We sell 400 V drives to people who build machine tools and packaging lines, and we still buy in the 2 kW motor that goes with them. I want our own: an AC servo motor on a 100 mm square flange, no brake, that always knows its absolute position over many turns, even after a power cut. It gives 2 kW at 3000 rpm, so 6.37 N m all day in 40 °C air, 19.1 N m in bursts and 5000 rpm at the top. Our drive supplies 7.1 A continuous and 21.3 A peak from a 560 V bus. For position it has 5 V, a 3.6 V battery in the cable and RS-485, and it wants 17 bits a turn.

It has to fit what customers own. That means four M8 screws on a 115 mm circle through 9 mm holes, a 95 h7 pilot 5 mm high, and a 22 h6 shaft 45 mm long with an 8 x 7 x 32 key and an M6 thread 20 mm deep in its end. Their cables have MIL-DTL-5015 size 20 plugs, 20-18 for power and 20-29 for position. Belts pull up to 490 N sideways at the middle of the key, with 98 N along the shaft, and I want 20,000 hours from the bearings at 3000 rpm. It sits in coolant spray, so IP65 with the plugs on. Keep it under 220 mm behind the mounting face, connectors under 110 mm above the shaft's centre, and 7 kg at most.

Plan for 20,000 a year and a factory cost under 150 dollars. Dedicated tooling is fine if it earns its keep. We have presses, machining, winding, plastics moulding, paint and electronics assembly. Around us are the usual forges, foundries of every kind, extruders, sheet-metal, rubber and sintering shops, and the bearing and fastener catalogues.

The designer's answer:

**How much motor fits in 220 mm**

The continuous torque sets the active volume. I try a rotor 50.2 mm across and 90 mm long, which is 0.178 litre. The shear stress in the gap is 6.37 / (2 x 0.000178) = 18 kPa. Permanent magnets can do that without a fan. I would trust a sealed, unfanned induction motor with about 6 kPa, so its rotor alone would be 270 mm long. Magnets it is.

A distributed winding runs smoothly, but its coil heads need about 25 mm at each end. One coil on each tooth needs 7.8 mm. The difference is 34 mm, and the 199 mm I arrive at would become 233 mm. So I take twelve teeth and ten poles, with a coil on every tooth.

The drive's current fixes the turns. A gap field of 1.06 T gives 0.97 mWb a pole. Four coils of 25 turns in series give 4.44 x 250 Hz x 100 x 0.933 x 0.97 mWb = 100 V a phase at 3000 rpm, or 0.96 N m/A. That is 6.8 N m at 7.1 A and 20.4 N m at 21.3 A with cold magnets. At 100 °C they are some 9% weaker, which leaves 6.2 and 18.6 N m. At 5000 rpm the line voltage peaks at 0.0335 x 5000 x √6 = 410 V, under the 560 V bus. More turns would save current but eat that margin.

Each tooth gathers 1.06 x (2 x 25.7 / 5) x sin 75° = 10.5 T mm, so a 7 mm tooth runs at 1.5 T. The sheet is 0.35 mm M270-35A, because the field alternates at 250 Hz and more.

Separate teeth would let me fill the whole slot with copper, but they mean 240,000 small stacks a year to wind, join and keep round. The cost aim decides for a one-piece core, wound by needle. The price is a 2.5 mm lane left empty in each slot, so the wire lies in layers of 10, 9 and 6. Extruded PET liners and moulded PBT end pieces insulate the core. A ring-shaped circuit board joins the 24 coil ends, and epoxy fills the coil heads and carries heat.

On the rotor, thirty magnets 3.3 mm thick are glued to ten flats under a 0.3 mm aramid band. At 5000 rpm each 8.4 g magnet pulls 0.0084 x 524² x 0.023 = 53 N. Ten in a row load the band with 530 / 2π = 84 N over 9 mm², about 9 MPa; aramid in epoxy holds over 1,000. The running gap is 0.6 mm. The rotor sheets are 0.5 mm M400-50A, as they see a nearly steady field.

**A housing that stays tight when hot**

Iron castings would be cheap, but the aluminium shell pieces weigh an estimated 1.3 kg and iron would add over 2 kg, past the 7 kg limit. A die-cast tube 130 mm long needs draft: 1° is 2.3 mm a side, where the wall is 4 mm at the flats. An extrusion has no draft, brings its grooves and screw ports for nothing, and then needs sawing, boring, drilling, tapping and paint. So the housing is 6063 extrusion. The shields, encoder cover and power block are A380 die castings, machined at their seats, joint faces, holes and threads.

The stator is 92.15 mm in a 92 H7 bore. Heated by 80 K, aluminium opens 11e-6 x 80 x 92 = 0.08 mm more than steel, which leaves 0.07 mm of grip, or about 0.03 mm at the largest bore, less the core's tolerance, yet to be set. Two M4 set screws in a groove back it up. If the grip failed, each would carry 19.1 / 0.045 / 2 = 212 N at peak torque.

The housing's corners are relieved for the mounting screws. There is 7.2 mm from a screw's centre to the wall, so M8 socket heads (13 mm) go in, but hexagon heads and washers do not.

**The belt's pull**

The 490 N acts 26.5 mm in front of the face. The bearings are centred 11.5 and 142 mm behind it, so the front one carries 490 x 168.5 / 130.5 = 633 N and the rear one 143 N. Along the axis the front bearing also holds a 100 N preload and the 98 N. For a 6205 that makes an equivalent of about 0.56 x 633 + 2 x 198 = 750 N. With a 14 kN rating, (14000 / 750)³ million turns is about 36,000 h at 3000 rpm.

The front bearing is fixed both ways, by collar and circlip on the C45 shaft, and by a shoulder and a stamped retainer in the shield. The rear 6004 slides against a wave washer, since the hot aluminium housing outgrows the shaft. The shaft bends at 18.6 N m over 1,536 mm³ under the front bearing, 12 MPa. The circlip groove sees 11 MPa, or 45 with a notch factor of 4, and 7 in torsion; C45 endures over 200. The bearings and the customer's interface set its diameters, not strength.

**Position**

A resolver is tough, but its error of about 10 minutes of arc is 0.17°, and one count of 17 bits is 0.0027°. I use a glass code disc read by reflection, and a small ring magnet to count turns on the battery. Disc, hub and two 6801 bearings form a unit of their own, so the main shaft's play does not shift the disc against its sensor. One M4 screw draws the hub onto an 8 mm stub. A slotted spring plate stops the body turning, gives with runout, and lets the zero be set to the rotor's poles.

**Water and wires**

A lip seal runs on a ground land, whose hardening must still be specified, at π x 0.025 x 5000 / 60 = 6.5 m/s at most. O-rings with 0.3 mm squeeze close both spigots. Flat nitrile gaskets close the cover, the block and both receptacles. The screw holes in those joints are blind or lie outside the seal.

The power receptacle reaches 11 mm below its flange, which a 4 mm housing wall cannot take, so it stands on a block 22.7 mm high. Three leads come up through a grommet and lie coiled there, so the receptacle lifts out for soldering. A green lead earths the housing. The encoder's seven wires have a spare turn that lets the cover come off.

**Putting it together**

The stator is wound, connected and potted, then the hot housing goes over it. The rear shield follows. The rotor, already screwed into the front shield by its bearing, is guided in against the magnets' pull. Then come the lip seal, power block, encoder and cover. For a front bearing, the encoder comes off first and the rotor leaves with its shield. The retainer's screws are reached alongside the rotor. A burnt stator is replaced with its housing.

**Check against the brief**

- 2 kW, 6.37 N m continuous: missed hot, at 6.2 N m; the core must grow into the 21 mm left. Heat to be tested. Copper loses 3 x 7.1² x 0.53 ohm = 80 W hot. About 0.08 m² of surface sheds some 48 W at 60 K over the air, and the flange must take the rest plus the iron loss, so its plate must be sized.
- 19.1 N m peak: missed hot, at 18.6 N m; the longer core must cover that and saturation, to be tested.
- 5000 rpm: met on no-load voltage and band stress; torque there to be tested.
- 17 bits, absolute over many turns: provided by disc and turn counter, on the drive's 5 V, battery and RS-485; the board's sensor, lamp and chips aren't modelled yet; accuracy to be tested.
- Flange, pilot, key, thread and plugs: met, with 9 mm holes on 115 mm for socket-head M8 screws, 94.98 x 5, 8 x 7 x 32, M6 x 20, and shells 20-18 and 20-29.
- Shaft: missed, 22 mm thick for only 37 of its 45 mm; land and seal must shrink from 25 to 22 mm.
- 490 N and 98 N for 20,000 h: met for fatigue, about 36,000 h at the front bearing; the life of its grease when hot is to be tested.
- IP65: to be tested.
- Length: met, 199 mm of 220. Connectors: met, 50.8 + 22.7 + 0.8 + 22 = 96.3 mm above the shaft's centre, of 110.
- Mass: met as drawn, 6.2 kg of 7.
- 150 dollars: not costed; quotes are needed. The extruded housing, one-piece core and catalogue bearings serve it.

Some weak spots stay open. There is no temperature sensor, so the drive must estimate winding heat and hold it to about 120 °C for the PET liners; if the buyer's can't, the coils need a thermistor. The fuses are in the drive's cabinet. The 8 mm key is one size over the standard's for a 22 mm shaft, so a standard hub won't fit. The battery has to be changed with the drive on. Some machined edges on both shields stay square and need deburring. The encoder's lamp relies on the closed cover to keep its light inside.

design.py (build123d, millimetres) builds the pieces and their assembly, and ends with product, the parts list, where each made piece names the folder of its shop programs. Its other words: bodies: what moves as one, the first standing still; joins: how the copies of a body hold; joints: a tree, each at 0 in the pose drawn; flexible: thin and springy; cables: drawn only; order: each copy with the way it comes from, and how far; show: about six seconds of the product at work; stands: false if it is held, hung or bolted down; mounted: what a wall, door or bench holds; in_place: wound, tied or threaded where it sits; yearly: how many are made in a year; spec: the ratings, loads, sizes and flows of such a product; drives: what moves each axis; tools: tool points with their payload. Part 1 of 2:

FILE: design.py
"""AC servo motor: 100 mm flange, 2 kW at 3000 rpm, 400 V class, multi-turn absolute encoder, no brake.

The pieces on the motor's axis are built with z along it, from the mounting face toward the rear, and y up.
A list of (r, z) is a half section about that axis; a third number rounds the corner.
"""
from math import atan2, ceil, cos, degrees, hypot, radians, sin, tan

from build123d import *
from build123d.topology import topo_explore_connected_faces


# ---- Stations along the axis, from the mounting face
FLANGE, FLANGE_T = 100, 12
HALF = FLANGE / 2
HOUSING_L, SHIELD_T, LENGTH = 130, 9, 199
GASKET_T, GASKET_GAP = 1, 0.8  # sheet, and as squeezed by the screws' torque
SHIELD_Z = FLANGE_T + HOUSING_L
COVER_Z = SHIELD_Z + SHIELD_T + GASKET_GAP
COVER_L = LENGTH - COVER_Z
STOCK = 0.6  # on the machined faces of die castings
DRAFT_OUT, DRAFT_IN, CAST_R = 1.5, 3, 0.8

# ---- Threads and their holes
PITCH = {2: 0.4, 2.5: 0.45, 3: 0.5, 4: 0.7, 5: 0.8, 6: 1}
CLEAR = {2: 2.4, 2.5: 2.9, 3: 3.4, 4: 4.5, 5: 5.5}

BOLT_CIRCLE, BOLT_HOLE, CORNER_R = 115, 9, 8
PILOT_D, PILOT_H = 94.98, 5
DISH_R, STEP_R, RING_R, SEAL_BOSS_R = 43, 39, 30, 24  # the stepped centre
STEP_Z, DISH_Z, RING_Z = -4.4, -2.4, -3.6
FRONT_WEB_Z, FRONT_HUB_R, LUG_R, RIB_T = 1.4, 30, 4.5, 3
RETAINER_PCD, FACE_HOLE_D, FACE_HOLE_Z = 60, 4, 1  # the holes in the face are blind, so that no water gets by

# ---- Housing section, and the screws that tie the shields to it
BORE, STOP_D, STOP_L, STOP_RELIEF, STOP_RELIEF_L = 92, 90.6, 1.2, 0.4, 2.4  # H7, with a shoulder for the stator
RELIEF, FACET, LOBE_R = 33.5, 37.3, 5
GROOVE_W, GROOVE_FIRST, GROOVE_PITCH, GROOVES, GROOVE_FLOOR_R = 3.6, 8.3, 6, 3, 49
TIE_U, TIE_V = RELIEF - LOBE_R, HALF - LOBE_R
TIE_PORT, TIE_THREAD = 4.2, 14
NOTCH_W, NOTCH_DEPTH = 9.2, 5.2
SPIGOT_D, SPIGOT_L, SPIGOT_IN_R = 91.96, 5, 42.6
POCKET_Y, POCKET_FLOOR = 47.2, 3
ORING_ID, ORING_CORD, ORING_GROOVE_D, ORING_GROOVE_W, ORING_LAND = 89, 1.5, 89.6, 2, 1.2
GROMMET_HOLE, GROMMET_BORE, GROMMET_L, GROMMET_RIM_D, GROMMET_Z = 12, 9.5, 4.6, 14.5, 130.5
EARTH_X, EARTH_Z, LUG_T, LUG_BARREL_L = -11.5, 128, 0.8, 4
LUG_BARREL = Plane((0, 6, 1.45), x_dir=(1, 0, 0), z_dir=(0, 1, 1))
LABEL_W, LABEL_L, LABEL_T, LABEL_Z = 52, 26, 0.2, 85

# ---- Bearings (ISO 15) and lip seal (DIN 3760), as bore, outside, width
FRONT_BEARING, REAR_BEARING, ENCODER_BEARING = (25, 52, 15), (20, 42, 12), (12, 21, 5)
SEAL = (25, 40, 7)
FRONT_BEARING_Z, REAR_BEARING_Z = 4, 136
FRONT_HUB_END = FRONT_BEARING_Z + FRONT_BEARING[2]
SEAL_STOP_D, SHOULDER_D = 37, 46
FRONT_SEAT_R, REAR_SEAT_R = ((outside + 0.02) / 2 for _, outside, _ in (FRONT_BEARING, REAR_BEARING))  # H7: the rear outer ring must slide
WAVE_OD, WAVE_ID, WAVE_T, WAVE_GAP, WAVE_SQUEEZE, WAVES = 41.4, 34.6, 0.46, 2, 0.2, 4
RETAINER_T, RETAINER_OD, RETAINER_ID, RETAINER_EAR_R, RETAINER_THREAD = 1.5, 58, 45, 5.5, 8
HUB_FACE = FRONT_HUB_END - 0.2  # the outer ring stands proud of the hub, so that the retainer nips it
CIRCLIP_T, CIRCLIP_GROOVE_D, CIRCLIP_GROOVE_W = 1.2, 23.9, 1.3  # DIN 471 for 25

# ---- Rear shield, from its joint face
REAR_HUB_R, REAR_WEB_Z, REAR_HOLE_D = 25, 6, 18
REAR_HUB_Z = REAR_BEARING_Z - SHIELD_Z - 0.6
REAR_FLOOR_Z = REAR_BEARING_Z + REAR_BEARING[2] + WAVE_GAP - SHIELD_Z
LOCATOR_D, LOCATOR_WALL, LOCATOR_H = 65.2, 2.6, 3.6
POST_X, POST_R, REAR_PAD_T = 27, 3.6, 1.2
COVER_PCD = 84

SHAFT_D, SHAFT_OUT, SHAFT_USE, END_THREAD = 21.99, 45, 37, 20
KEY_W, KEY_H, KEY_L, KEY_FLOOR = 8, 7, 32, 7
KEY_Z = -SHAFT_OUT + SHAFT_USE / 2
KEY_ANGLE = 138
LAND_D, FRONT_SEAT_D, COLLAR_D, CORE_SEAT_D = 24.98, 25.01, 32, 28.04
NECK_D, REAR_SEAT_D, TAIL_D, STUB_D = 24.5, 20.01, 16, 7.98
STUB_Z, STUB_L, STUB_THREAD = 154, 14, 9
SPLINE_W, SPLINE_DEPTH = 5, 1.6  # keyway that clocks the rotor sheets and backs up their press fit

# ---- Shaft cap
CAP_TIP, CAP_WALL, CAP_BORE, CAP_DRAFT = -55.5, 1.2, 21.9, 0.6
CAP_RIB_R, CAP_RIB_W, CAP_RIB_END = 10.7, 1, -32
CAP_FLANGE_D, CAP_FLANGE_Z = 42, -8

# ---- Stator: 12 teeth; x runs out along a tooth
TEETH, STACK_Z, STATOR_SHEET, STATOR_SHEETS = 12, 32, 0.35, 257
STACK_L = STATOR_SHEET * STATOR_SHEETS
STATOR_D, STATOR_BORE, TOOTH_W, SLOT_OPENING = 92.15, 51.4, 7, 2.6  # a shrink fit that stays tight in the hot housing
SHOE_X, YOKE_X, SLOT_CORNER = 27.35, 40.95, 0.8
SLOT_HALF = 180 / TEETH
LOCK_L, LOCK_GROOVE_W, LOCK_ZS = 6, 4.2, (110, 117)  # two M4 set screws reach into a groove behind the top tooth
LOCK_FLOOR = HALF - LOCK_L
LINER_T, LINER_LIP, LINER_OUT = 0.5, 1.8, 1
PEG_R, PEG_D, PEG_HOLE, PEG_NOTCH, PEG_L, PEGS = 43.8, 1.5, 1.8, 2, 2.4, 3
WALL_IN, WALL_OUT, CHEEK_T, CHEEK_W, INSULATOR_H = 42.7, 44.9, 1.2, 10.4, 7.8
WIRE, WIRE_PITCH, PLACES, CROWN_FLAT = 1.12, 1.22, 10, 3
FIRST_PLACES = (0, 1, 4)  # each layer keeps further from the bore, which leaves a lane for the winding needle
CLIMB_FOOT, CLIMB_TOP = 0.6, 4.4
WIRE_X = SHOE_X + LINER_T + WIRE / 2 + 0.1
LAYER_Y = [TOOTH_W / 2 + LINER_T + WIRE_PITCH * (k + 0.5) for k in range(3)]
LEAD_OUT = 10.6
RING_BOARD_D, RING_BOARD_ID, BOARD_T = 87.6, 54, 1.6
RING_BOARD_Z = STACK_Z + STACK_L + INSULATOR_H
PHASE_PAD_R, PHASE_PAD_STEP, PHASE_HOLE, LEAD_HOLE = 34.8, 12, 1.8, 1.4
POT_IN, POT_OUT, POT_SKIN = 25.9, 45.9, 0.4

# ---- Rotor: 10 poles
POLES, ROTOR_SHEET, ROTOR_SHEETS, ROWS = 10, 0.5, 180, 3
CORE_L = ROTOR_SHEET * ROTOR_SHEETS
CORE_BORE, CORE_FLAT, NIB_H = 28, 21.5, 0.8
MAGNET_W, MAGNET_R, BAND_T = 12.4, 24.8, 0.3
BALANCE_D, BALANCE_BORE, BALANCE_T, BALANCE_CHAMFER = 48, 27.96, 4, 0.4

# ---- Power block, from the middle of its foot
BLOCK_Z, BLOCK_W, BLOCK_H, BLOCK_WALL, BLOCK_ROOF = 122.5, 39, 22.7, 2.6, 4
FOOT_W, FOOT_T, PANEL_W, PANEL_X = 53, 4, 15, 22.5
FOOT_SCREW_X, FOOT_SCREW_Y = 23, 13.5

# ---- Receptacles: MIL-DTL-5015 shell 20, 1 1/4-18 UNEF
MS_FLANGE, MS_FLANGE_T, MS_HOLES, MS_THREAD_D, MS_H = 38.1, 3, 29.4, 31.75, 22
MS_MOUTH_D, MS_BORE, MS_BARREL_D, MS_BARREL_L, MS_INSERT_Z, MS_CUP_L = 29.6, 27.4, 27, 7, 4, 4
MS_SEAT_D, MS_GASKET = 28.4, 38.5
POWER_PIN_R, SIGNAL_PIN_R = 7.5, (4.8, 9.6)

# ---- Encoder cover, from its sealing face
COVER_R, COVER_IN_R, COVER_END_T, COVER_EDGE_R, COVER_DRAFT = 35.3, 33, 2.6, 3, 0.8
FINS, FIN_R, FIN_W = 28, 37.3, 2.7
PEDESTAL_W, PEDESTAL_TOP, SIGNAL_Z = 40.2, 49.2, 179.5
LIP_R, LIP_T, EAR_R = 38.5, 4, 5
CHAMBER_W, CHAMBER_Y, CHIMNEY_W, CHIMNEY_Y = 34, 38, 23, 45

# ---- Encoder, from the floor of its body
SPRING_T, SPRING_ID, SPRING_WING_W, SPRING_SWING, SPRING_CORNER_R, SPRING_FILLET = 0.3, 20, 15, 8, 4, 0.6
LINK_W, LINK_L, LINK_WINDOW, LINK_NECK, WING_GAP = 1.2, 29, 3.4, 5, 1.5
SPRING_Z = SHIELD_Z + SHIELD_T + LOCATOR_H
CUP_PAD_D, CUP_PAD_H = 4.2, 1  # two pads hold the body off the spring plate, which then gives both ways
ENCODER_Z = SPRING_Z + SPRING_T + CUP_PAD_H
CUP_D, CUP_H, CUP_WALL, CUP_FLOOR, CUP_HUB_D, CUP_LIP_D, CUP_LIP_T = 46, 18, 2.2, 2.6, 26, 18.5, 1
CUP_SCREW_R, CUP_BOSS_R = 20.3, 2.6
SHIM_D, SHIM_T = 14, 0.5  # a shim parts the bearings' inner rings, and a wave washer beside it spreads the outer ones
ENCODER_WAVE_OD, ENCODER_WAVE_ID, ENCODER_WAVE_T = 20.6, 16.4, 0.15
SHIM_Z = ENCODER_Z + CUP_LIP_T + ENCODER_BEARING[2]
CUP_HUB_H = CUP_LIP_T + 2 * ENCODER_BEARING[2] + SHIM_T
HUB_SHOULDER = ENCODER_Z + CUP_HUB_H - STUB_Z
HUB_D, HUB_BORE, HUB_BORE_L, HUB_L, HUB_COLLAR_D, HUB_FLANGE_D = 12.005, 8, 15.5, 18.5, 14, 20
DISC_Z, DISC_D, DISC_BORE, DISC_T, DISC_SEAT_D = HUB_SHOULDER + 2.2, 33, 12, 1, 11.96
COUNT_MAGNET_D, COUNT_MAGNET_T = 18, 1.5
ENCODER_BOARD_Z, BOARD_HOLE_D, BOARD_SCREW_HOLE = ENCODER_Z + CUP_H, 9, 2.2
HEADER_Y, HEADER_PITCH, HEADER_WAYS, HEADER_H, PLUG_TOP = -15.5, 2, 7, 6, 8


def polar(r, angle):
    return r * cos(radians(angle)), r * sin(radians(angle))


def turned(point, angle):
    """A corner (x, y, radius) turned about the origin."""
    c, s = polar(1, angle)
    return (point[0] * c - point[1] * s, point[0] * s + point[1] * c, *point[2:])


def slope(angle):
    return tan(radians(angle))


BOLTS = [polar(BOLT_CIRCLE / 2, 45 + 90 * k) for k in range(4)]
TIES = [turned((-TIE_U, TIE_V), 90 * k) for k in range(4)]
PORTS = TIES + [(-x, y) for x, y in TIES]
RETAINER_SCREWS = [polar(RETAINER_PCD / 2, 90 + 120 * k) for k in range(3)]
COVER_SCREWS = [polar(COVER_PCD / 2, 45 + 90 * k) for k in range(4)]
POSTS = [(-POST_X, 0), (POST_X, 0)]
FOOT_SCREWS = [(i * FOOT_SCREW_X, j * FOOT_SCREW_Y) for i, j in ((1, 1), (-1, 1), (-1, -1), (1, -1))]
MS_SCREWS = [turned((MS_HOLES / 2, MS_HOLES / 2), 90 * k) for k in range(4)]
PEG_SPOTS = [polar(PEG_R, 90 + 360 / PEGS * (k + 0.5)) for k in range(PEGS)]
BOARD_SCREWS = [polar(CUP_SCREW_R, 90 + 120 * k) for k in range(3)]
SPRING_SCREWS = [(0, CUP_SCREW_R), (0, -CUP_SCREW_R)]
TOOTH_ANGLES = [90 + 360 / TEETH * k for k in range(TEETH)]
PHASE_PADS = {name: polar(PHASE_PAD_R, 90 + k * PHASE_PAD_STEP) for k, name in ((-1, "U"), (0, "V"), (1, "W"))}


def outline(corners, plane=Plane.XY):
    """A sketch through corners (x, y) or (x, y, radius)."""
    with BuildSketch(plane) as sketch:
        Polygon(*[c[:2] for c in corners], align=None)
        for radius in sorted({c[2] for c in corners if len(c) == 3}):
            vertices = sketch.vertices()
            fillet([min(vertices, key=lambda v: hypot(v.X - c[0], v.Y - c[1])) for c in corners if c[2:] == (radius,)], radius)
    return sketch.sketch


def drafted(sketch, height, angle):
    """The sketch extruded with its sides leaning in by the angle (out, if negative)."""
    base = Plane(sketch.faces()[0])
    with BuildPart() as part:
        extrude(sketch, amount=height)
        draft([f for f in part.faces() if abs(f.normal_at().dot(base.z_dir)) < 0.01], base, angle)
    return part.part


def inside_corners(part, radii, stations):
    """The sharp hollow edges between two radii and two stations."""
    found = []
    for edge in part.edges():
        p = edge @ 0.5
        if radii[0] < hypot(p.X, p.Y) < radii[1] and stations[0] < p.Z < stations[1]:
            normals = [Face(f).normal_at(p) for f in topo_explore_connected_faces(edge, part)]
            a, b = normals[0], normals[-1]
            if a.get_angle(b) > 25 and part.is_inside(p + (a - b).normalized() * 0.05):
                found.append(edge)
    return found


def half_section(corners):
    return outline(corners, Plane.XZ)


def circles(spots, d, plane=Plane.XY):
    with BuildSketch(plane) as sketch:
        with Locations(*spots):
            Circle(d / 2)
    return sketch.sketch


def lugs(spots, r, root, foot, top, angle):
    """Drafted, round-nosed bosses of radius r at the spots, which run outward into a wall at radius root."""
    with BuildPart() as bosses:
        for x, y in spots:
            nose = hypot(x, y) - r
            corners = [turned(c, degrees(atan2(y, x))) for c in ((nose, -r, r - 0.1), (root, -r), (root, r), (nose, r, r - 0.1))]
            add(drafted(outline(corners, Plane.XY.offset(foot)), top - foot, angle))
    return bosses.part


def blind_hole(size, depth):
    """A tapped hole down from z = 0: full diameter to depth, then the tap drill's hole and point."""
    core, drilled = (size - PITCH[size]) / 2, drill_depth(size, depth)
    with BuildPart() as hole:
        revolve(half_section([(0, 0), (size / 2, 0), (size / 2, -depth), (core, -depth), (core, -drilled), (0, -drilled - core * slope(20))]), Axis.Z)
    return hole.part


def drill_depth(size, depth):
    return depth + 2 * PITCH[size]


def facing(z, way):
    """A plane at station z whose normal points to the rear (1) or the front (-1); x stays x."""
    return Plane((0, 0, z), x_dir=(1, 0, 0), z_dir=(0, 0, way))


def top_plane(height, z):
    """A level plane above station z; its y points to the front."""
    return Plane((0, height, z), x_dir=(1, 0, 0), z_dir=(0, 1, 0))


def spigot_profile(root, way):
    """From a shield's joint face over its spigot, with the O-ring groove and a lead-in, to the spigot's end."""
    r, groove, near = SPIGOT_D / 2, ORING_GROOVE_D / 2, ORING_LAND + ORING_GROOVE_W
    steps = [(r, 0), (r, ORING_LAND), (groove, ORING_LAND), (groove, near), (r, near), (r, SPIGOT_L - 0.8), (r - 0.4, SPIGOT_L)]
    return [(radius, root + way * z) for radius, z in steps]


def body_outline(grooved):
    """The section of housing and rear shield: a square with its corners relieved for the mounting bolts."""
    side = []
    for middle in (GROOVE_FIRST + GROOVE_PITCH * k for k in range(GROOVES)):
        low, high = middle - GROOVE_W / 2, middle + GROOVE_W / 2
        floor = [((GROOVE_FLOOR_R**2 - y**2) ** 0.5, y, 0.5) for y in (low, high)]
        side += [(HALF, low, 0.5), *floor, (HALF, high, 0.5)]
    corner = [(HALF, RELIEF, LOBE_R), (FACET, RELIEF, 1.5), (RELIEF, FACET, 1.5), (RELIEF, HALF, LOBE_R)]
    quarter = (side if grooved else []) + corner
    upper = quarter + [(-x, y, r) for x, y, r in reversed(quarter)]
    return upper + [(-x, -y, r) for x, y, r in upper]


# Pockets that core out a shield's corners, at their floor, on the top side: under the plain lobe, and on each side of the tie screw
POCKETS = [
    [(13.5, POCKET_Y, 0.9), (RELIEF - 3, 37.4, 1.2), (RELIEF - 3, POCKET_Y, 3)],
    [(-9, POCKET_Y, 0.9), (LOBE_R + 2 - TIE_U, POCKET_Y, 0.9), (LOBE_R + 2 - TIE_U, 42.6, 0.9)],
    [(-28, 39, 1), (-34.4, 39, 1), (-34.4, 33.4, 1)],
]


def pockets(shapes, sides, floor, mouth):
    """The cores of these pockets from one station to another; sides are quarter turns from the top."""
    with BuildPart() as cores:
        for corners in shapes:
            for k in sides:
                add(drafted(outline([turned(c, 90 * k) for c in corners], Plane.XY.offset(floor)), mouth - floor, -DRAFT_IN if mouth > floor else DRAFT_IN))
        fillet(cores.edges().filter_by_position(Axis.Z, floor - 0.01, floor + 0.01), 0.6)
    return cores.part


# ======== Front shield
FRONT_PILOT = [(PILOT_D / 2 - 0.8, -PILOT_H), (PILOT_D / 2, -PILOT_H + 0.8), (PILOT_D / 2, 0)]
FRONT_SPIGOT = spigot_profile(FLANGE_T, 1)
FRONT_BORE = [
    (FRONT_SEAT_R + 0.5, HUB_FACE), (FRONT_SEAT_R, HUB_FACE - 0.8), (FRONT_SEAT_R, FRONT_BEARING_Z),
    (SHOULDER_D / 2, FRONT_BEARING_Z), (SHOULDER_D / 2, FRONT_BEARING_Z - 0.8), (SEAL_STOP_D / 2, FRONT_BEARING_Z - 0.8), (SEAL_STOP_D / 2, SEAL[2] - PILOT_H),
]
SEAL_BORE = [(SEAL[1] / 2 + 0.4, -PILOT_H), (SEAL[1] / 2, -PILOT_H + 1), (SEAL[1] / 2, SEAL[2] - PILOT_H), (SEAL_STOP_D / 2, SEAL[2] - PILOT_H)]
FRONT_PARTING = FLANGE_T + STOCK


def front_casting():
    nose, spigot_end, hub_end = -PILOT_H - STOCK, FLANGE_T + SPIGOT_L + STOCK, HUB_FACE + STOCK
    pilot, spigot, seat, seal = PILOT_D / 2 + 0.3, SPIGOT_D / 2 + 0.4, FRONT_BEARING[1] / 2 - 0.3, SEAL[1] / 2 - 0.3
    stop = SEAL_STOP_D / 2 - STOCK
    with BuildPart() as casting:
        with BuildSketch(facing(FRONT_PARTING, -1)):
            RectangleRounded(FLANGE, FLANGE, CORNER_R)
        extrude(amount=FLANGE_T + 2 * STOCK, taper=DRAFT_OUT)
        revolve(half_section([(0, nose), (pilot, nose), (pilot + 0.2, -STOCK), (spigot + 0.3, FRONT_PARTING), (spigot, spigot_end), (0, spigot_end)]), Axis.Z)
        # stepped centre
        revolve(half_section([
            (DISH_R + 0.2, nose), (DISH_R, STEP_Z, 0.4), (STEP_R, STEP_Z, 0.4), (STEP_R - 0.4, DISH_Z, 0.8), (RING_R, DISH_Z, 0.5), (RING_R - 0.5, RING_Z, 0.5),
            (SEAL_BOSS_R + 0.3, RING_Z, 0.5), (SEAL_BOSS_R - 0.2, nose)]), Axis.Z, mode=Mode.SUBTRACT)
        extrude(circles(RETAINER_SCREWS, FACE_HOLE_D, Plane.XY.offset(RING_Z)), amount=FACE_HOLE_Z - RING_Z, taper=DRAFT_IN + 1, mode=Mode.SUBTRACT)
        # hollow back, with the bearing hub, its lugs and ribs
        revolve(half_section([(0, spigot_end), (0, FRONT_WEB_Z), (SPIGOT_IN_R - 0.4, FRONT_WEB_Z, 1.5), (SPIGOT_IN_R + 0.4, spigot_end)]), Axis.Z, mode=Mode.SUBTRACT)
        with BuildSketch(Plane.XY.offset(FRONT_WEB_Z)):
            Circle(FRONT_HUB_R + 0.5)
        extrude(amount=hub_end - FRONT_WEB_Z, taper=DRAFT_IN)
        extrude(circles(RETAINER_SCREWS, 2 * LUG_R + 1, Plane.XY.offset(FRONT_WEB_Z)), amount=hub_end - FRONT_WEB_Z, taper=DRAFT_IN)
        with BuildSketch(Plane.XY.offset(FRONT_WEB_Z)):
            with PolarLocations((FRONT_HUB_R + SPIGOT_IN_R) / 2, 6):
                Rectangle(SPIGOT_IN_R - FRONT_HUB_R + 4, RIB_T + 0.6)
        extrude(amount=FLANGE_T - 2 - FRONT_WEB_Z, taper=DRAFT_IN)
        fillet(inside_corners(casting.part, (FRONT_HUB_R - 1, SPIGOT_IN_R + 0.6), (0, hub_end)), CAST_R)
        add(pockets(POCKETS, range(4), POCKET_FLOOR, FRONT_PARTING), mode=Mode.SUBTRACT)
        # cored seats of seal and bearing
        revolve(half_section([
            (0, nose), (seal, nose), (seal - 0.45, SEAL[2] - PILOT_H - STOCK), (stop, SEAL[2] - PILOT_H - STOCK), (stop + 0.1, FRONT_BEARING_Z - 0.8),
            (SHOULDER_D / 2 - STOCK, FRONT_BEARING_Z - 0.8), (SHOULDER_D / 2 - STOCK + 0.1, FRONT_BEARING_Z + STOCK), (seat - 0.6, FRONT_BEARING_Z + STOCK), (seat, hub_end), (0, hub_end)]),
            Axis.Z, mode=Mode.SUBTRACT)
        # notches for the heads of the tie screws, and cored bolt holes
        with BuildSketch(facing(NOTCH_DEPTH, -1)):
            for k, (x, y) in enumerate(TIES):
                add(SlotCenterPoint((0, LOBE_R), (0, 0), NOTCH_W, mode=Mode.PRIVATE).moved(Location((x, -y), 180 - 90 * k)))
        extrude(amount=NOTCH_DEPTH + STOCK, taper=-DRAFT_IN, mode=Mode.SUBTRACT)
        extrude(circles(BOLTS, BOLT_HOLE - 0.4, Plane.XY.offset(-STOCK)), amount=FLANGE_T + 2 * STOCK, taper=DRAFT_IN, mode=Mode.SUBTRACT)
    return casting.part


def make_front_shield():
    spigot_end = FLANGE_T + SPIGOT_L
    with BuildPart() as shield:
        add(front_casting())
        revolve(half_section([(0, -PILOT_H), *FRONT_PILOT, (FLANGE, 0), (FLANGE, -2 * PILOT_H), (0, -2 * PILOT_H)]), Axis.Z, mode=Mode.SUBTRACT)
        revolve(half_section([(FLANGE, FLANGE_T), *FRONT_SPIGOT, (STEP_R, spigot_end), (STEP_R, HUB_FACE), (0, HUB_FACE), (0, 2 * FLANGE_T), (FLANGE, 2 * FLANGE_T)]), Axis.Z, mode=Mode.SUBTRACT)
        revolve(half_section([(0, HUB_FACE), *FRONT_BORE, *SEAL_BORE[2::-1], (0, -PILOT_H)]), Axis.Z, mode=Mode.SUBTRACT)
        extrude(circles(BOLTS, BOLT_HOLE), amount=FLANGE_T, mode=Mode.SUBTRACT)
        extrude(circles(TIES, CLEAR[5]), amount=FLANGE_T, mode=Mode.SUBTRACT)
        with Locations(Plane.XY.offset(HUB_FACE)), Locations(*RETAINER_SCREWS):
            add(blind_hole(4, RETAINER_THREAD), mode=Mode.SUBTRACT)
    return shield.part


# ======== Housing, from its front end
HOUSING_LEAD = (0.5, 1.2)
FOOT_THREAD = 6.5
STOP_Z = STACK_Z + STACK_L - FLANGE_T
STATOR_STOP = [
    (BORE / 2, STOP_Z - STOP_RELIEF_L), (BORE / 2 + STOP_RELIEF, STOP_Z - 0.8), (BORE / 2 + STOP_RELIEF, STOP_Z),
    (STOP_D / 2, STOP_Z), (STOP_D / 2, STOP_Z + STOP_L), (BORE / 2, STOP_Z + STOP_L + STOP_RELIEF_L),
]


def make_housing():
    r, (wider, deep) = BORE / 2, HOUSING_LEAD
    with BuildPart() as housing:
        extrude(outline(body_outline(grooved=True)), amount=HOUSING_L)
        revolve(half_section([(0, 0), (r + wider, 0), (r, deep), *STATOR_STOP, (r, HOUSING_L - deep), (r + wider, HOUSING_L), (0, HOUSING_L)]), Axis.Z, mode=Mode.SUBTRACT)
        # screw ports, four of them tapped at both ends
        extrude(circles(PORTS, TIE_PORT), amount=HOUSING_L, mode=Mode.SUBTRACT)
        for start in (0, HOUSING_L - TIE_THREAD):
            extrude(circles(TIES, 5, Plane.XY.offset(start)), amount=TIE_THREAD, mode=Mode.SUBTRACT)
        # under the power block: the grommet's hole, threads for the earth screw, the stator's set screws and the foot
        for x, z, d in ((0, GROMMET_Z, GROMMET_HOLE), (EARTH_X, EARTH_Z, 4), *((0, z, 4) for z in LOCK_ZS)):
            extrude(circles([(x, 0)], d, top_plane(HALF, z - FLANGE_T)), amount=-FLANGE_T, mode=Mode.SUBTRACT)
        with Locations(top_plane(HALF, BLOCK_Z - FLANGE_T)), Locations(*FOOT_SCREWS):
            add(blind_hole(3, FOOT_THREAD), mode=Mode.SUBTRACT)
    return housing.part


# ======== Rear shield, from its joint face
REAR_SPIGOT = spigot_profile(0, -1)
REAR_BORE = [(REAR_SEAT_R + 0.5, REAR_HUB_Z), (REAR_SEAT_R, REAR_HUB_Z + 0.8), (REAR_SEAT_R, REAR_FLOOR_Z), (REAR_HOLE_D / 2, REAR_FLOOR_Z)]
LOCATOR = [(LOCATOR_D / 2 - 0.6, SHIELD_T + LOCATOR_H), (LOCATOR_D / 2, SHIELD_T + LOCATOR_H - 0.6), (LOCATOR_D / 2, SHIELD_T)]
REAR_NOTCH_Z = SHIELD_T - NOTCH_DEPTH + 1
COVER_THREAD = 6


def rear_casting():
    spigot, seat, back = SPIGOT_D / 2 + 0.4, REAR_BEARING[1] / 2 - 0.3, SHIELD_T + STOCK
    nose, hub_end, top, pad = -SPIGOT_L - STOCK, REAR_HUB_Z - STOCK, SHIELD_T + LOCATOR_H + STOCK, SHIELD_T + REAR_PAD_T
    ring = LOCATOR_D / 2
    with BuildPart() as casting:
        add(drafted(outline(body_outline(grooved=False), Plane.XY.offset(-STOCK)), back + STOCK, DRAFT_OUT))
        revolve(half_section([(0, nose), (spigot, nose), (spigot + 0.3, -STOCK), (0, -STOCK)]), Axis.Z)
        # hollow front, with the bearing hub, ribs and bosses for the cover's screws
        revolve(half_section([(0, nose), (SPIGOT_IN_R + 0.4, nose), (SPIGOT_IN_R - 0.2, REAR_WEB_Z, 1.5), (0, REAR_WEB_Z)]), Axis.Z, mode=Mode.SUBTRACT)
        with BuildSketch(facing(REAR_WEB_Z, -1)):
            Circle(REAR_HUB_R)
        extrude(amount=REAR_WEB_Z - hub_end, taper=DRAFT_IN)
        extrude(circles(COVER_SCREWS, 2 * POST_R + 0.6, facing(REAR_WEB_Z, -1)), amount=REAR_WEB_Z + STOCK, taper=DRAFT_IN)
        with BuildSketch(facing(REAR_WEB_Z, -1)):
            with PolarLocations((REAR_HUB_R + SPIGOT_IN_R) / 2, 4, start_angle=45):
                Rectangle(SPIGOT_IN_R - REAR_HUB_R + 3, RIB_T)
        extrude(amount=REAR_WEB_Z - 1, taper=DRAFT_IN)
        extrude(circles(POSTS, 2 * POST_R, facing(REAR_WEB_Z, -1)), amount=2, taper=DRAFT_IN)
        fillet(inside_corners(casting.part, (REAR_HUB_R - 2, SPIGOT_IN_R + 0.6), (-1, REAR_WEB_Z + 0.1)), CAST_R)
        # locating ring for the cover, and posts for the encoder's spring plate
        revolve(half_section([
            (0, back), (ring + 0.6, back), (ring + 0.4, top), (ring - LOCATOR_WALL, top), (ring - LOCATOR_WALL - 0.3, pad, 0.8), (0, pad)]), Axis.Z)
        add(lugs(POSTS, POST_R + 0.2, ring - 1, pad, top, DRAFT_IN))
        revolve(half_section([
            (0, hub_end), (seat, hub_end), (seat - 0.6, REAR_FLOOR_Z - STOCK), (REAR_HOLE_D / 2 - STOCK, REAR_FLOOR_Z - STOCK), (REAR_HOLE_D / 2 - STOCK - 0.3, pad), (0, pad)]),
            Axis.Z, mode=Mode.SUBTRACT)
        # pockets: under the housing at top and bottom, from the rear where its grooves end
        add(pockets(POCKETS[:2], (0, 2), SHIELD_T - POCKET_FLOOR, -STOCK), mode=Mode.SUBTRACT)
        add(pockets(POCKETS[:2], (1, 3), POCKET_FLOOR, back), mode=Mode.SUBTRACT)
        # the lobes are stepped down for the heads of the tie screws
        with BuildSketch(Plane.XY.offset(REAR_NOTCH_Z)):
            for k, (x, y) in enumerate(TIES):
                with Locations(Location((x, y), 90 * k)), Locations((-LOBE_R, LOBE_R)):
                    RectangleRounded(NOTCH_W + 2 * LOBE_R, NOTCH_W + 2 * LOBE_R, NOTCH_W / 2)
        extrude(amount=back - REAR_NOTCH_Z, taper=-DRAFT_IN, mode=Mode.SUBTRACT)
    return casting.part


def make_rear_shield():
    top = SHIELD_T + LOCATOR_H
    with BuildPart() as shield:
        add(rear_casting())
        revolve(half_section([(FLANGE, 0), *REAR_SPIGOT, (STEP_R, -SPIGOT_L), (STEP_R, REAR_HUB_Z), *REAR_BORE, (REAR_HOLE_D / 2, top), (0, top), (0, -top), (FLANGE, -top)]), Axis.Z, mode=Mode.SUBTRACT)
        revolve(half_section([(0, top), *LOCATOR, (FLANGE, SHIELD_T), (FLANGE, 2 * top), (0, 2 * top)]), Axis.Z, mode=Mode.SUBTRACT)
        extrude(circles(TIES, CLEAR[5]), amount=SHIELD_T, mode=Mode.SUBTRACT)
        with Locations(Plane.XY.offset(SHIELD_T)), Locations(*COVER_SCREWS):
            add(blind_hole(3, COVER_THREAD), mode=Mode.SUBTRACT)
        extrude(circles(POSTS, 3), amount=top, mode=Mode.SUBTRACT)
    return shield.part


# ======== Encoder cover, from its sealing face
SEAT_Z = SIGNAL_Z - COVER_Z
MS_THREAD = 5.2


def cover_lip(plane=Plane.XY):
    with BuildSketch(plane) as lip:
        Circle(LIP_R)
        with Locations((0, PEDESTAL_TOP / 2)):
            RectangleRounded(PEDESTAL_W + 1, PEDESTAL_TOP, 1)
        for angle in (45, 135):
            SlotCenterToCenter(COVER_PCD, 2 * EAR_R, rotation=angle)
        fillet([v for v in lip.vertices() if abs(hypot(v.X, v.Y) - LIP_R) < 0.01], 1)
    return lip.sketch


def cover_chamber(plane=Plane.XY):
    w, c = CHAMBER_W / 2, CHIMNEY_W / 2
    with BuildSketch(plane) as chamber:
        Circle(COVER_IN_R)
        add(outline([(w, 0), (w, CHAMBER_Y, 2.5), (c, CHAMBER_Y + 1.5, 1), (c, CHIMNEY_Y, 2.5), (-c, CHIMNEY_Y, 2.5), (-c, CHAMBER_Y + 1.5, 1), (-w, CHAMBER_Y, 2.5), (-w, 0)]))
        fillet([v for v in chamber.vertices() if abs(hypot(v.X, v.Y) - COVER_IN_R) < 0.01 and v.Y > 1], 1.5)
    return chamber.sketch


def seat_core():
    """The opening for the receptacle, which a slide cores."""
    with BuildPart() as core:
        extrude(circles([(0, 0)], MS_SEAT_D, top_plane(CHAMBER_Y - 2, SEAT_Z)), amount=CHAMBER_W, taper=-DRAFT_IN)
    return core.part


def cover_casting():
    foot, long = Plane.XY.offset(-STOCK), COVER_L + STOCK
    top = PEDESTAL_TOP + 0.3 + long * slope(COVER_DRAFT)
    with BuildPart() as casting:
        with BuildSketch(foot):
            Circle(COVER_R)
        extrude(amount=long, taper=COVER_DRAFT)
        fillet(casting.edges().group_by(Axis.Z)[-1], COVER_EDGE_R)
        with BuildSketch(foot):
            with Locations((0, top / 2)):
                RectangleRounded(PEDESTAL_W, top, 1.2)
        extrude(amount=long, taper=COVER_DRAFT)
        with BuildSketch(foot):
            for angle in (360 / FINS * (k + 0.5) for k in range(FINS)):
                x, y = polar(FIN_R, angle)
                if y < 0 or abs(x) > PEDESTAL_W / 2 + FIN_W:
                    with Locations(Location(polar(FIN_R - 2.5, angle), angle)):
                        RectangleRounded(5, FIN_W, 1)
        extrude(amount=long - COVER_EDGE_R, taper=COVER_DRAFT)
        add(drafted(cover_lip(foot), LIP_T + STOCK, DRAFT_IN))
        add(drafted(cover_chamber(foot), long - COVER_END_T, DRAFT_OUT), mode=Mode.SUBTRACT)
        fillet(inside_corners(casting.part, (0, PEDESTAL_TOP), (COVER_L - COVER_END_T - 0.1, COVER_L - COVER_END_T + 0.1)), CAST_R)
        add(seat_core(), mode=Mode.SUBTRACT)
    return casting.part


def make_encoder_cover():
    with BuildPart() as cover:
        add(cover_casting())
        split(bisect_by=Plane.XY)
        split(bisect_by=top_plane(PEDESTAL_TOP, 0), keep=Keep.BOTTOM)
        extrude(circles(COVER_SCREWS, CLEAR[3]), amount=LIP_T, mode=Mode.SUBTRACT)
        with Locations(top_plane(PEDESTAL_TOP, SEAT_Z)), Locations(*MS_SCREWS):
            add(blind_hole(2.5, MS_THREAD), mode=Mode.SUBTRACT)
    return cover.part


# ======== Power block, z up from its foot
def block_room(plane=Plane.XY):
    with BuildSketch(plane) as room:
        RectangleRounded(BLOCK_W - 2 * BLOCK_WALL, BLOCK_W - 2 * BLOCK_WALL, 3)
    return room.sketch


def block_casting():
    foot, high, ceiling = Plane.XY.offset(-STOCK), BLOCK_H + 2 * STOCK, BLOCK_H - BLOCK_ROOF
    with BuildPart() as casting:
        with BuildSketch(foot):
            RectangleRounded(BLOCK_W + 0.6, BLOCK_W + 0.6, 2.5)
        extrude(amount=high, taper=1)
        with BuildSketch(foot):
            RectangleRounded(2 * PANEL_X, PANEL_W, 1.5)
        extrude(amount=high, taper=1)
        with BuildSketch(foot):
            RectangleRounded(FOOT_W, BLOCK_W + 0.6, 2.5)
        extrude(amount=FOOT_T + STOCK, taper=1)
        # hollow, with bosses for the receptacle's screws
        extrude(block_room(foot), amount=ceiling + STOCK, taper=2.3, mode=Mode.SUBTRACT)
        with BuildSketch(facing(ceiling, -1)):
            with Locations(*MS_SCREWS):
                Circle(3.6)
        extrude(amount=5, taper=DRAFT_IN)
        extrude(circles([(0, 0)], MS_SEAT_D, Plane.XY.offset(ceiling)), amount=BLOCK_ROOF + STOCK, taper=-4.5, mode=Mode.SUBTRACT)
        fillet(inside_corners(casting.part, (0, BLOCK_W), (ceiling - 6, ceiling + 0.1)), 0.6)
    return casting.part


def make_power_block():
    with BuildPart() as block:
        add(block_casting())
        split(bisect_by=Plane.XY)
        split(bisect_by=Plane.XY.offset(BLOCK_H), keep=Keep.BOTTOM)
        extrude(circles(FOOT_SCREWS, CLEAR[3]), amount=FOOT_T, mode=Mode.SUBTRACT)
        with Locations(Plane.XY.offset(BLOCK_H)), Locations(*MS_SCREWS):
            add(blind_hole(2.5, MS_THREAD), mode=Mode.SUBTRACT)
    return block.part


# ======== Receptacles, z up from the underside of the flange
THICK_PINS = {"F": (POWER_PIN_R, 0), "I": (0, 0), "B": (-POWER_PIN_R, 0)}
THIN_PINS = {name: polar(POWER_PIN_R + 1.5, angle) for name, angle in zip("EDCAHG", (45, 90, 135, 225, 270, 315))}
SIGNAL_PINS = {
    **{name: polar(SIGNAL_PIN_R[1], 270 - 360 / 11 * k) for k, name in enumerate("ABCDEFGHJKL")},
    **{name: polar(SIGNAL_PIN_R[0], 270 - 72 * k) for k, name in enumerate("NPRST")}, "M": (0, 0),
}
THICK_PIN, THIN_PIN = (2.4, MS_H - 2.7), (1.6, MS_H - 7)


def receptacle(contacts):
    """Shell, with its coupling thread plain, and insert; contacts lists each size of contact with its places."""
    r, mouth, bore = MS_THREAD_D / 2, MS_MOUTH_D / 2, MS_BORE / 2
    with BuildPart() as shell:
        with BuildSketch():
            RectangleRounded(MS_FLANGE, MS_FLANGE, (MS_FLANGE - MS_HOLES) / 2)
            add(circles(MS_SCREWS, 3), mode=Mode.SUBTRACT)
        extrude(amount=MS_FLANGE_T)
        revolve(half_section([
            (0, -MS_BARREL_L), (MS_BARREL_D / 2 - 0.5, -MS_BARREL_L), (MS_BARREL_D / 2, -MS_BARREL_L + 0.5), (MS_BARREL_D / 2, 0), (r, 0), (r, MS_H - 3.4),
            (mouth, MS_H - 2.2), (mouth, MS_H - 0.3), (mouth - 0.3, MS_H), (bore + 0.3, MS_H), (bore, MS_H - 0.3), (bore, MS_INSERT_Z), (0, MS_INSERT_Z)]), Axis.Z)
        with BuildSketch(Plane.XY.offset(MS_INSERT_Z)):  # polarising key
            with Locations((0, bore - 0.5)):
                Rectangle(2, 2)
        extrude(amount=MS_H - MS_INSERT_Z - 2)
        for (d, _), spots in contacts:
            extrude(circles(spots, d, Plane.XY.offset(-MS_BARREL_L)), amount=MS_H, mode=Mode.SUBTRACT)
    return shell.part


def make_power_receptacle():
    return receptacle([(THICK_PIN, THICK_PINS.values()), (THIN_PIN, THIN_PINS.values())])


def make_signal_receptacle():
    return receptacle([(THIN_PIN, SIGNAL_PINS.values())])


def make_contact(d, tip):
    """A pin with a solder cup under the insert."""
    end, cup = -MS_BARREL_L - MS_CUP_L, d / 2 + 0.5
    with BuildPart() as pin:
        revolve(half_section([
            (0, tip), (d / 2, tip, d / 2 - 0.1), (d / 2, -MS_BARREL_L), (cup, -MS_BARREL_L), (cup, end), (cup - 0.3, end), (cup - 0.3, end + 3), (0, end + 3)]), Axis.Z)
    return pin.part


# ======== Gaskets and label
def make_cover_gasket():
    with BuildPart() as gasket:
        with BuildSketch():
            add(cover_lip())
            add(cover_chamber(), mode=Mode.SUBTRACT)
            add(circles(COVER_SCREWS, CLEAR[3]), mode=Mode.SUBTRACT)
        extrude(amount=GASKET_T)
    return gasket.part


def make_block_gasket():
    with BuildPart() as gasket:
        with BuildSketch():
            RectangleRounded(FOOT_W - 0.4, BLOCK_W, 2.5)
            RectangleRounded(BLOCK_W - 2 * BLOCK_WALL - 1, BLOCK_W - 2 * BLOCK_WALL - 1, 3, mode=Mode.SUBTRACT)
            for x, y in FOOT_SCREWS:  # open to the edge
                SlotCenterPoint((x * FOOT_W / 2 / FOOT_SCREW_X, y), (x, y), CLEAR[3], mode=Mode.SUBTRACT)
        extrude(amount=GASKET_T)
    return gasket.part


def make_receptacle_gasket():
    with BuildPart() as gasket:
        with BuildSketch():
            RectangleRounded(MS_GASKET, MS_GASKET, (MS_GASKET - MS_HOLES) / 2)
            Circle(MS_SEAT_D / 2, mode=Mode.SUBTRACT)
            add(circles(MS_SCREWS, 3), mode=Mode.SUBTRACT)
        extrude(amount=GASKET_T)
    return gasket.part


def make_label():
    with BuildPart() as label:
        with BuildSketch():
            RectangleRounded(LABEL_W, LABEL_L, 1)
        extrude(amount=LABEL_T)
    return label.part


# ======== Shaft, key and cap; the keyways lie toward +x
STEP_OUT = SHAFT_USE - SHAFT_OUT
RING_SEAT_Z = STACK_Z - BALANCE_T
CORE_END = STACK_Z + CORE_L + BALANCE_T
SHAFT_END = STUB_Z + STUB_L
GROOVE_Z = FRONT_BEARING_Z - CIRCLIP_GROOVE_W
SPLINE_FROM, SPLINE_TO = STACK_Z - SPLINE_W / 2 - 0.5, CORE_END + 2 + SPLINE_W / 2


def shaft_profile(extra=0):
    """From the output end to the encoder stub; extra is the grinding stock a side on the seats."""
    out, land, front, core, rear, stub = (d / 2 + extra for d in (SHAFT_D, LAND_D, FRONT_SEAT_D, CORE_SEAT_D, REAR_SEAT_D, STUB_D))
    collar, neck, tail, rear_end = COLLAR_D / 2, NECK_D / 2, TAIL_D / 2, REAR_BEARING_Z + REAR_BEARING[2]
    return [
        (SHAFT_D / 2 - 1, -SHAFT_OUT), (out, -SHAFT_OUT + 1 + extra), (out, STEP_OUT), (LAND_D / 2 - 0.6, STEP_OUT), (land, STEP_OUT + 1.5 + 2.5 * extra), (land, GROOVE_Z),
        (CIRCLIP_GROOVE_D / 2, GROOVE_Z), (CIRCLIP_GROOVE_D / 2, FRONT_BEARING_Z), (front, FRONT_BEARING_Z), (front, FRONT_HUB_END),
        (collar - 0.5, FRONT_HUB_END), (collar, FRONT_HUB_END + 0.5), (collar, RING_SEAT_Z - 0.5), (collar - 0.5, RING_SEAT_Z),
        (core, RING_SEAT_Z), (core, CORE_END + 0.5 - 2.5 * extra), (CORE_SEAT_D / 2 - 0.6, CORE_END + 2), (neck, CORE_END + 2), (neck, REAR_BEARING_Z - 0.5), (neck - 0.5, REAR_BEARING_Z),
        (rear, REAR_BEARING_Z), (rear, rear_end - 0.5 - 2.5 * extra), (REAR_SEAT_D / 2 - 0.4, rear_end + 0.5), (tail, rear_end + 0.5), (tail, STUB_Z - 0.5), (tail - 0.5, STUB_Z),
        (stub, STUB_Z), (stub, SHAFT_END - 0.5 - extra), (STUB_D / 2 - 0.5, SHAFT_END),
    ]


def make_shaft():
    with BuildPart() as shaft:
        revolve(half_section([(0, -SHAFT_OUT), *shaft_profile(), (0, SHAFT_END)]), Axis.Z)
        with BuildSketch(Plane.YZ.offset(KEY_FLOOR)):
            with Locations((0, KEY_Z)):
                SlotOverall(KEY_L, KEY_W, rotation=90)
        extrude(amount=KEY_H, mode=Mode.SUBTRACT)
        with BuildSketch(Plane.YZ.offset(CORE_BORE / 2 - SPLINE_DEPTH)):
            with Locations((0, (SPLINE_FROM + SPLINE_TO) / 2)):
                SlotOverall(SPLINE_TO - SPLINE_FROM, SPLINE_W, rotation=90)
        extrude(amount=KEY_H, mode=Mode.SUBTRACT)
        with Locations(facing(-SHAFT_OUT, -1)):
            add(blind_hole(6, END_THREAD), mode=Mode.SUBTRACT)
        with Locations(facing(SHAFT_END, 1)):
            add(blind_hole(4, STUB_THREAD), mode=Mode.SUBTRACT)
    return shaft.part


def make_key():
    with BuildPart() as key:
        with BuildSketch():
            SlotOverall(KEY_L - 0.1, KEY_W + 0.02)
        extrude(amount=KEY_H)
        chamfer(key.edges().filter_by(Plane.XY), 0.3)
    return key.part


def cap_bore(more, plane):
    """The cap's section at its closed end: the shaft with its key, and more all round."""
    with BuildSketch(plane) as section:
        Circle(CAP_BORE / 2 + more)
        RectangleRounded(KEY_FLOOR + KEY_H + 0.1 + more, KEY_W + 0.2 + 2 * more, 0.3 + more, align=(Align.MIN, Align.CENTER))
    return section.sketch


def make_shaft_cap():
    floor, mouth = CAP_TIP + CAP_WALL, CAP_FLANGE_Z + CAP_WALL
    with BuildPart() as cap:
        add(drafted(cap_bore(CAP_WALL, Plane.XY.offset(CAP_TIP)), CAP_FLANGE_Z - CAP_TIP, -CAP_DRAFT))
        fillet(cap.edges().group_by(Axis.Z)[0], 0.6)
        revolve(half_section([(0, CAP_FLANGE_Z - 2), (CAP_BORE / 2 + CAP_WALL, CAP_FLANGE_Z - 2), (CAP_BORE / 2 + CAP_WALL + 2, CAP_FLANGE_Z), (CAP_FLANGE_D / 2, CAP_FLANGE_Z, 0.5), (CAP_FLANGE_D / 2, mouth), (0, mouth)]), Axis.Z)
        # the bore clears the shaft, and three ribs in it grip with 0.2 each
        add(drafted(cap_bore(0, Plane.XY.offset(floor)), mouth - floor, -CAP_DRAFT), mode=Mode.SUBTRACT)
        revolve(half_section([(0, STEP_OUT - 1), (CAP_BORE / 2, STEP_OUT - 1), (LAND_D / 2 - 0.4, STEP_OUT - 0.1), (LAND_D / 2 + 0.3, mouth), (0, mouth)]), Axis.Z, mode=Mode.SUBTRACT)
        root = (CAP_BORE + CAP_WALL) / 2
        with BuildPart(mode=Mode.PRIVATE) as rib:
            extrude(half_section([(root, floor), (root, CAP_RIB_END + 6), (CAP_RIB_R + 0.2, CAP_RIB_END), (CAP_RIB_R, floor)]), amount=CAP_RIB_W / 2, both=True)
        with PolarLocations(0, 3, start_angle=60):
            add(rib.part)
    return cap.part


# ======== Standard parts
def make_cap_screw(size, length):
    """ISO 4762."""
    head, key = {2.5: (4.5, 2), 3: (5.5, 2.5), 4: (7, 3), 5: (8.5, 4)}[size]
    with BuildPart() as screw:
        revolve(half_section([(0, -length), (0.38 * size, -length), (size / 2, 0.12 * size - length), (size / 2, 0), (head / 2, 0), (head / 2, 0.9 * size), (head / 2 - 0.08 * size, size), (0, size)]), Axis.Z)
        with BuildSketch(Plane.XY.offset(size)):
            RegularPolygon(key / 2, 6, major_radius=False)
        extrude(amount=-0.55 * size, mode=Mode.SUBTRACT)
    return screw.part


def make_round_screw(size, length, head, high, key=0):
    """ISO 7380 with a socket of that key, or ISO 7045 with a cross recess."""
    with BuildPart() as screw:
        revolve(half_section([(0, -length), (0.38 * size, -length), (size / 2, 0.12 * size - length), (size / 2, 0), (head / 2, 0), (head / 2, high, high * (0.85 if key else 0.6)), (0, high)]), Axis.Z)
        with BuildSketch(Plane.XY.offset(high)):
            if key:
                RegularPolygon(key / 2, 6, major_radius=False)
            else:
                Rectangle(size, size / 4)
                Rectangle(size / 4, size)
        extrude(amount=-0.6 * high, mode=Mode.SUBTRACT)
    return screw.part


def make_set_screw(size, length):
    """ISO 4026, down from its top face."""
    with BuildPart() as screw:
        revolve(half_section([(0, -length), (0.38 * size, -length), (size / 2, 0.12 * size - length), (size / 2, 0), (0, 0)]), Axis.Z)
        with BuildSketch():
            RegularPolygon(size / 4, 6, major_radius=False)
        extrude(amount=-0.58 * size, mode=Mode.SUBTRACT)
    return screw.part


def make_grommet():
    """Its rim lies on z = 0, and its sleeve is 0.4 over the hole."""
    r, bore, rim = GROMMET_HOLE / 2 + 0.2, GROMMET_BORE / 2, GROMMET_RIM_D / 2
    with BuildPart() as grommet:
        revolve(half_section([(bore, -GROMMET_L, 0.4), (r - 0.4, -GROMMET_L), (r, 0.8 - GROMMET_L), (r, 0), (rim, 0), (rim, 1, 0.4), (bore, 1, 0.4)]), Axis.Z)
    return grommet.part


def make_ring(outside, inside, width):
    with BuildPart() as ring:
        with BuildSketch():
            Circle(outside / 2)
            Circle(inside / 2, mode=Mode.SUBTRACT)
        extrude(amount=width)
    return ring.part


def raceway(bore, outside, width, play=0):
    """The shoulder radius of the inner ring, and the room that the balls sweep in it."""
    shoulder, ball = (bore + 0.32 * (outside - bore)) / 2, 0.14 * (outside - bore)
    with BuildPart() as track:
        with Locations((0, 0, width / 2)):
            Torus(shoulder + 0.65 * ball, ball - play)
    return shoulder, track.part


def make_inner_ring(bore, outside, width):
    r, (shoulder, track) = bore / 2, raceway(bore, outside, width)
    with BuildPart() as ring:
        revolve(half_section([(r + 0.3, 0), (shoulder, 0), (shoulder, width), (r + 0.3, width), (r, width - 0.3), (r, 0.3)]), Axis.Z)
        add(track, mode=Mode.SUBTRACT)
    return ring.part


def make_outer_ring(bore, outside, width):
    r, (shoulder, track) = outside / 2, raceway(bore, outside, width, play=0.02)
    seal = r - 0.11 * (outside - bore)
    side = [(shoulder + 0.25, 0.2), (seal, 0.2), (seal, 0), (r - 0.3, 0), (r, 0.3)]
    with BuildPart() as ring:
        revolve(half_section(side + [(x, width - z) for x, z in reversed(side)]), Axis.Z)
        add(track)
    return ring.part


def make_o_ring():
    with BuildPart() as ring:
        Torus((ORING_ID + ORING_CORD) / 2, ORING_CORD / 2)
    return ring.part

def make_lip_seal():
    """DIN 3760 form A, with its press allowance; its open side and garter spring face the bearing."""
    lip, r, width = SEAL[0] / 2 - 0.15, SEAL[1] / 2 + 0.12, SEAL[2]
    with BuildPart() as seal:
        revolve(half_section([
            (lip + 1.2, 0), (r - 0.4, 0), (r, 0.4), (r, width - 0.8), (r - 0.4, width), (r - 1.6, width), (r - 1.6, 1.8, 0.6), (lip + 2.4, 1.8, 0.4),
            (lip + 2.2, 3.6), (lip + 3.4, 4.4, 0.5), (lip + 3.4, 6, 0.5), (lip + 1, 6.2), (lip, 5.2), (lip, 4.8), (lip + 1.2, 2.6)]), Axis.Z)
    return seal.part


def make_circlip():
    """DIN 471, 25 x 1.2."""
    r = CIRCLIP_GROOVE_D / 2
    with BuildPart() as clip:
        with BuildSketch():
            with Locations((-0.6, 0)):
                Circle(r + 2.4)
            with Locations((r + 2, 2.9), (r + 2, -2.9)):
                Circle(2.3)
                Circle(1, mode=Mode.SUBTRACT)
            Circle(r, mode=Mode.SUBTRACT)
            with Locations((r, 0)):
                Rectangle(10, 1.6, mode=Mode.SUBTRACT)
        extrude(amount=CIRCLIP_T)
    return clip.part


def make_wave_washer(outside, inside, thickness, gap):
    rise = gap + WAVE_SQUEEZE - thickness
    with BuildPart() as washer:
        with BuildLine(mode=Mode.PRIVATE):
            rims = [Spline(*[(*polar(d / 2, a), rise * (1 - cos(radians(WAVES * a))) / 2) for a in range(0, 360, 15)], periodic=True) for d in (inside, outside)]
        add(Solid.extrude(Face.make_surface_from_curves(*(rim.edge() for rim in rims)), (0, 0, thickness)))
    return washer.part


def make_earth_lug():
    """Ring terminal for M4; its barrel is bent up and points along +y."""
    with BuildPart() as lug:
        with BuildSketch():
            Circle(4)
            with Locations((0, 4.5)):
                Rectangle(3.6, 6)
            Circle(2.15, mode=Mode.SUBTRACT)
        extrude(amount=LUG_T)
        with BuildSketch(LUG_BARREL):
            Circle(1.9)
            Circle(1.25, mode=Mode.SUBTRACT)
        extrude(amount=LUG_BARREL_L)
    return lug.part


# ======== Bearing retainer
def make_retainer():
    with BuildPart() as plate:
        with BuildSketch() as blank:
            Circle(RETAINER_OD / 2)
            add(circles(RETAINER_SCREWS, 2 * RETAINER_EAR_R))
            fillet([v for v in blank.vertices() if abs(hypot(v.X, v.Y) - RETAINER_OD / 2) < 0.01], 3)
            Circle(RETAINER_ID / 2, mode=Mode.SUBTRACT)
            add(circles(RETAINER_SCREWS, CLEAR[4]), mode=Mode.SUBTRACT)
        extrude(amount=RETAINER_T)
    return plate.part


# ======== Stator
def mirrored_in_slot(corners):
    """Corners on one tooth's side of a slot, followed by their images on the next tooth's side."""
    return corners + [turned((x, -y, *r), 2 * SLOT_HALF) for x, y, *r in reversed(corners)]


def slot_corners():
    """One slot, between the tooth on +x and the next, opening into the bore."""
    side, apex = TOOTH_W / 2, (YOKE_X, YOKE_X * slope(SLOT_HALF), SLOT_CORNER)
    flank = lambda x: (x, x * slope(SLOT_HALF) - SLOT_OPENING / 2 / cos(radians(SLOT_HALF)))
    half = mirrored_in_slot([flank(STATOR_BORE / 2 - 3), (*flank(SHOE_X), 0.3), (SHOE_X, side, SLOT_CORNER), (YOKE_X, side, SLOT_CORNER)])
    return half[:4] + [apex] + half[4:]


LOCK_GROOVE = [(i * LOCK_GROOVE_W / 2, y, 0.3) for i, y in ((-1, LOCK_FLOOR), (1, LOCK_FLOOR), (1, HALF - 2), (-1, HALF - 2))]


def make_stator_sheet():
    """One-piece core for needle winding; the strip comes with its insulating and bonding varnish."""
    with BuildPart() as sheet:
        with BuildSketch():
            Circle(STATOR_D / 2)
            Circle(STATOR_BORE / 2, mode=Mode.SUBTRACT)
            with PolarLocations(0, TEETH):
                add(outline(slot_corners()), mode=Mode.SUBTRACT)
            add(circles(PEG_SPOTS, PEG_HOLE), mode=Mode.SUBTRACT)
            add(outline(LOCK_GROOVE), mode=Mode.SUBTRACT)
        extrude(amount=STATOR_SHEET)
    return sheet.part


def liner_corners(inset):
    """A face of the slot liner, from one lip round the slot to the other."""
    side, radius, yoke = TOOTH_W / 2 + inset, SLOT_CORNER - inset, YOKE_X - inset
    half = mirrored_in_slot([(SHOE_X + inset, TOOTH_W / 2 + LINER_LIP), (SHOE_X + inset, side, radius), (yoke, side, radius)])
    return half[:3] + [(yoke, yoke * slope(SLOT_HALF), radius)] + half[3:]


def make_slot_liner():
    with BuildPart() as liner:
        extrude(outline(liner_corners(0) + liner_corners(LINER_T)[::-1]), amount=STACK_L + 2 * LINER_OUT)
    return liner.part


CROWN_H = LINER_OUT + LAYER_Y[0] - CROWN_FLAT / 2 - WIRE_PITCH / 2


def make_end_insulator():
    """A crown on each tooth between an inner cheek and the outer wall; pegs locate it on the stack and carry the board."""
    lean, cheek = INSULATOR_H * slope(0.5), SHOE_X - CHEEK_T
    with BuildPart() as insulator:
        revolve(half_section([(WALL_IN, 0), (WALL_OUT, 0), (WALL_OUT - lean, INSULATOR_H), (WALL_IN + lean, INSULATOR_H)]), Axis.Z)
        side, shoulder = TOOTH_W / 2, TOOTH_W / 2 + LINER_T - CROWN_FLAT / 2
        crown = [(-side, 0), (side, 0), (side - 0.05, CROWN_H, shoulder), (0.05 - side, CROWN_H, shoulder)]
        plate = [(-CHEEK_W / 2, 0), (CHEEK_W / 2, 0), (CHEEK_W / 2 - lean, INSULATOR_H, 2.5), (lean - CHEEK_W / 2, INSULATOR_H, 2.5)]
        with BuildPart(mode=Mode.PRIVATE) as tooth:
            extrude(outline(plate, Plane.YZ.offset(cheek)), amount=CHEEK_T)
            draft(tooth.faces().filter_by(Axis.X), Plane.XY, 0.5)
            extrude(outline(crown, Plane.YZ.offset(cheek + CHEEK_T / 2)), amount=WALL_IN + 1 - cheek - CHEEK_T / 2)
        with PolarLocations(0, TEETH):
            add(tooth.part)
        extrude(circles(PEG_SPOTS, PEG_D, Plane.XY.offset(-PEG_L)), amount=PEG_L + INSULATOR_H + BOARD_T)
        chamfer(insulator.edges().group_by(Axis.Z)[0], 0.3)
    return insulator.part


def coil_corners():
    """The wire's corners (x, y, z, radius) round one tooth: out along the first layer, in along the second, out along the third."""
    turns = [(layer, place) for layer, first in enumerate(FIRST_PLACES) for place in range(first, PLACES)[::(-1) ** layer]]
    radius = [y - CROWN_FLAT / 2 for y in LAYER_Y]
    front, rear = ([z + way * (LINER_OUT + r) for r in radius] for z, way in ((0, -1), (STACK_L, 1)))
    corners = [(WIRE_X, -LAYER_Y[0], STACK_L + LEAD_OUT, 0)]
    for (layer, place), (after, next_place) in zip(turns, turns[1:] + turns[-1:]):
        x, next_x, y, next_y = WIRE_X + WIRE_PITCH * place, WIRE_X + WIRE_PITCH * next_place, LAYER_Y[layer], LAYER_Y[after]
        corners += [(x, -y, front[layer], radius[layer]), (x, y, front[layer], radius[layer])]
        if next_place != place:
            corners += [(x, y, rear[after], radius[layer]), (next_x, -next_y, rear[after], radius[after])]
        elif after != layer:  # it climbs to the next layer in a loop that leans out behind the last place
            foot, top, out = STACK_L + CLIMB_FOOT, STACK_L + CLIMB_TOP, x + WIRE_PITCH
            corners += [(x, y, foot, WIRE), (out, y, top, radius[layer]), (out, -next_y, top, radius[layer]), (x, -next_y, foot, WIRE)]
    return corners + [(*corners[-1][:2], STACK_L + LEAD_OUT, 0)]


COIL_START, COIL_END = (coil_corners()[k][:2] for k in (0, -1))


def make_coil():
    """25 turns of enamelled wire; both leads stand up through the connection board."""
    corners = coil_corners()
    with BuildPart() as coil:
        with BuildLine() as path:
            FilletPolyline(*[c[:3] for c in corners], radius=[c[3] for c in corners[1:-1]])
        with BuildSketch(Plane(corners[0][:3])):
            RegularPolygon(0.53 * WIRE, 8)  # the round wire's area in eight flats
        sweep(path=path.wire())
    return coil.part


def make_connection_board():
    with BuildPart() as board:
        with BuildSketch():
            Circle(RING_BOARD_D / 2)
            Circle(RING_BOARD_ID / 2, mode=Mode.SUBTRACT)
            add(circles(PEG_SPOTS, PEG_NOTCH), mode=Mode.SUBTRACT)
            add(circles([turned(lead, a) for lead in (COIL_START, COIL_END) for a in TOOTH_ANGLES], LEAD_HOLE), mode=Mode.SUBTRACT)
            add(circles(PHASE_PADS.values(), PHASE_HOLE), mode=Mode.SUBTRACT)
        extrude(amount=BOARD_T)
    return board.part
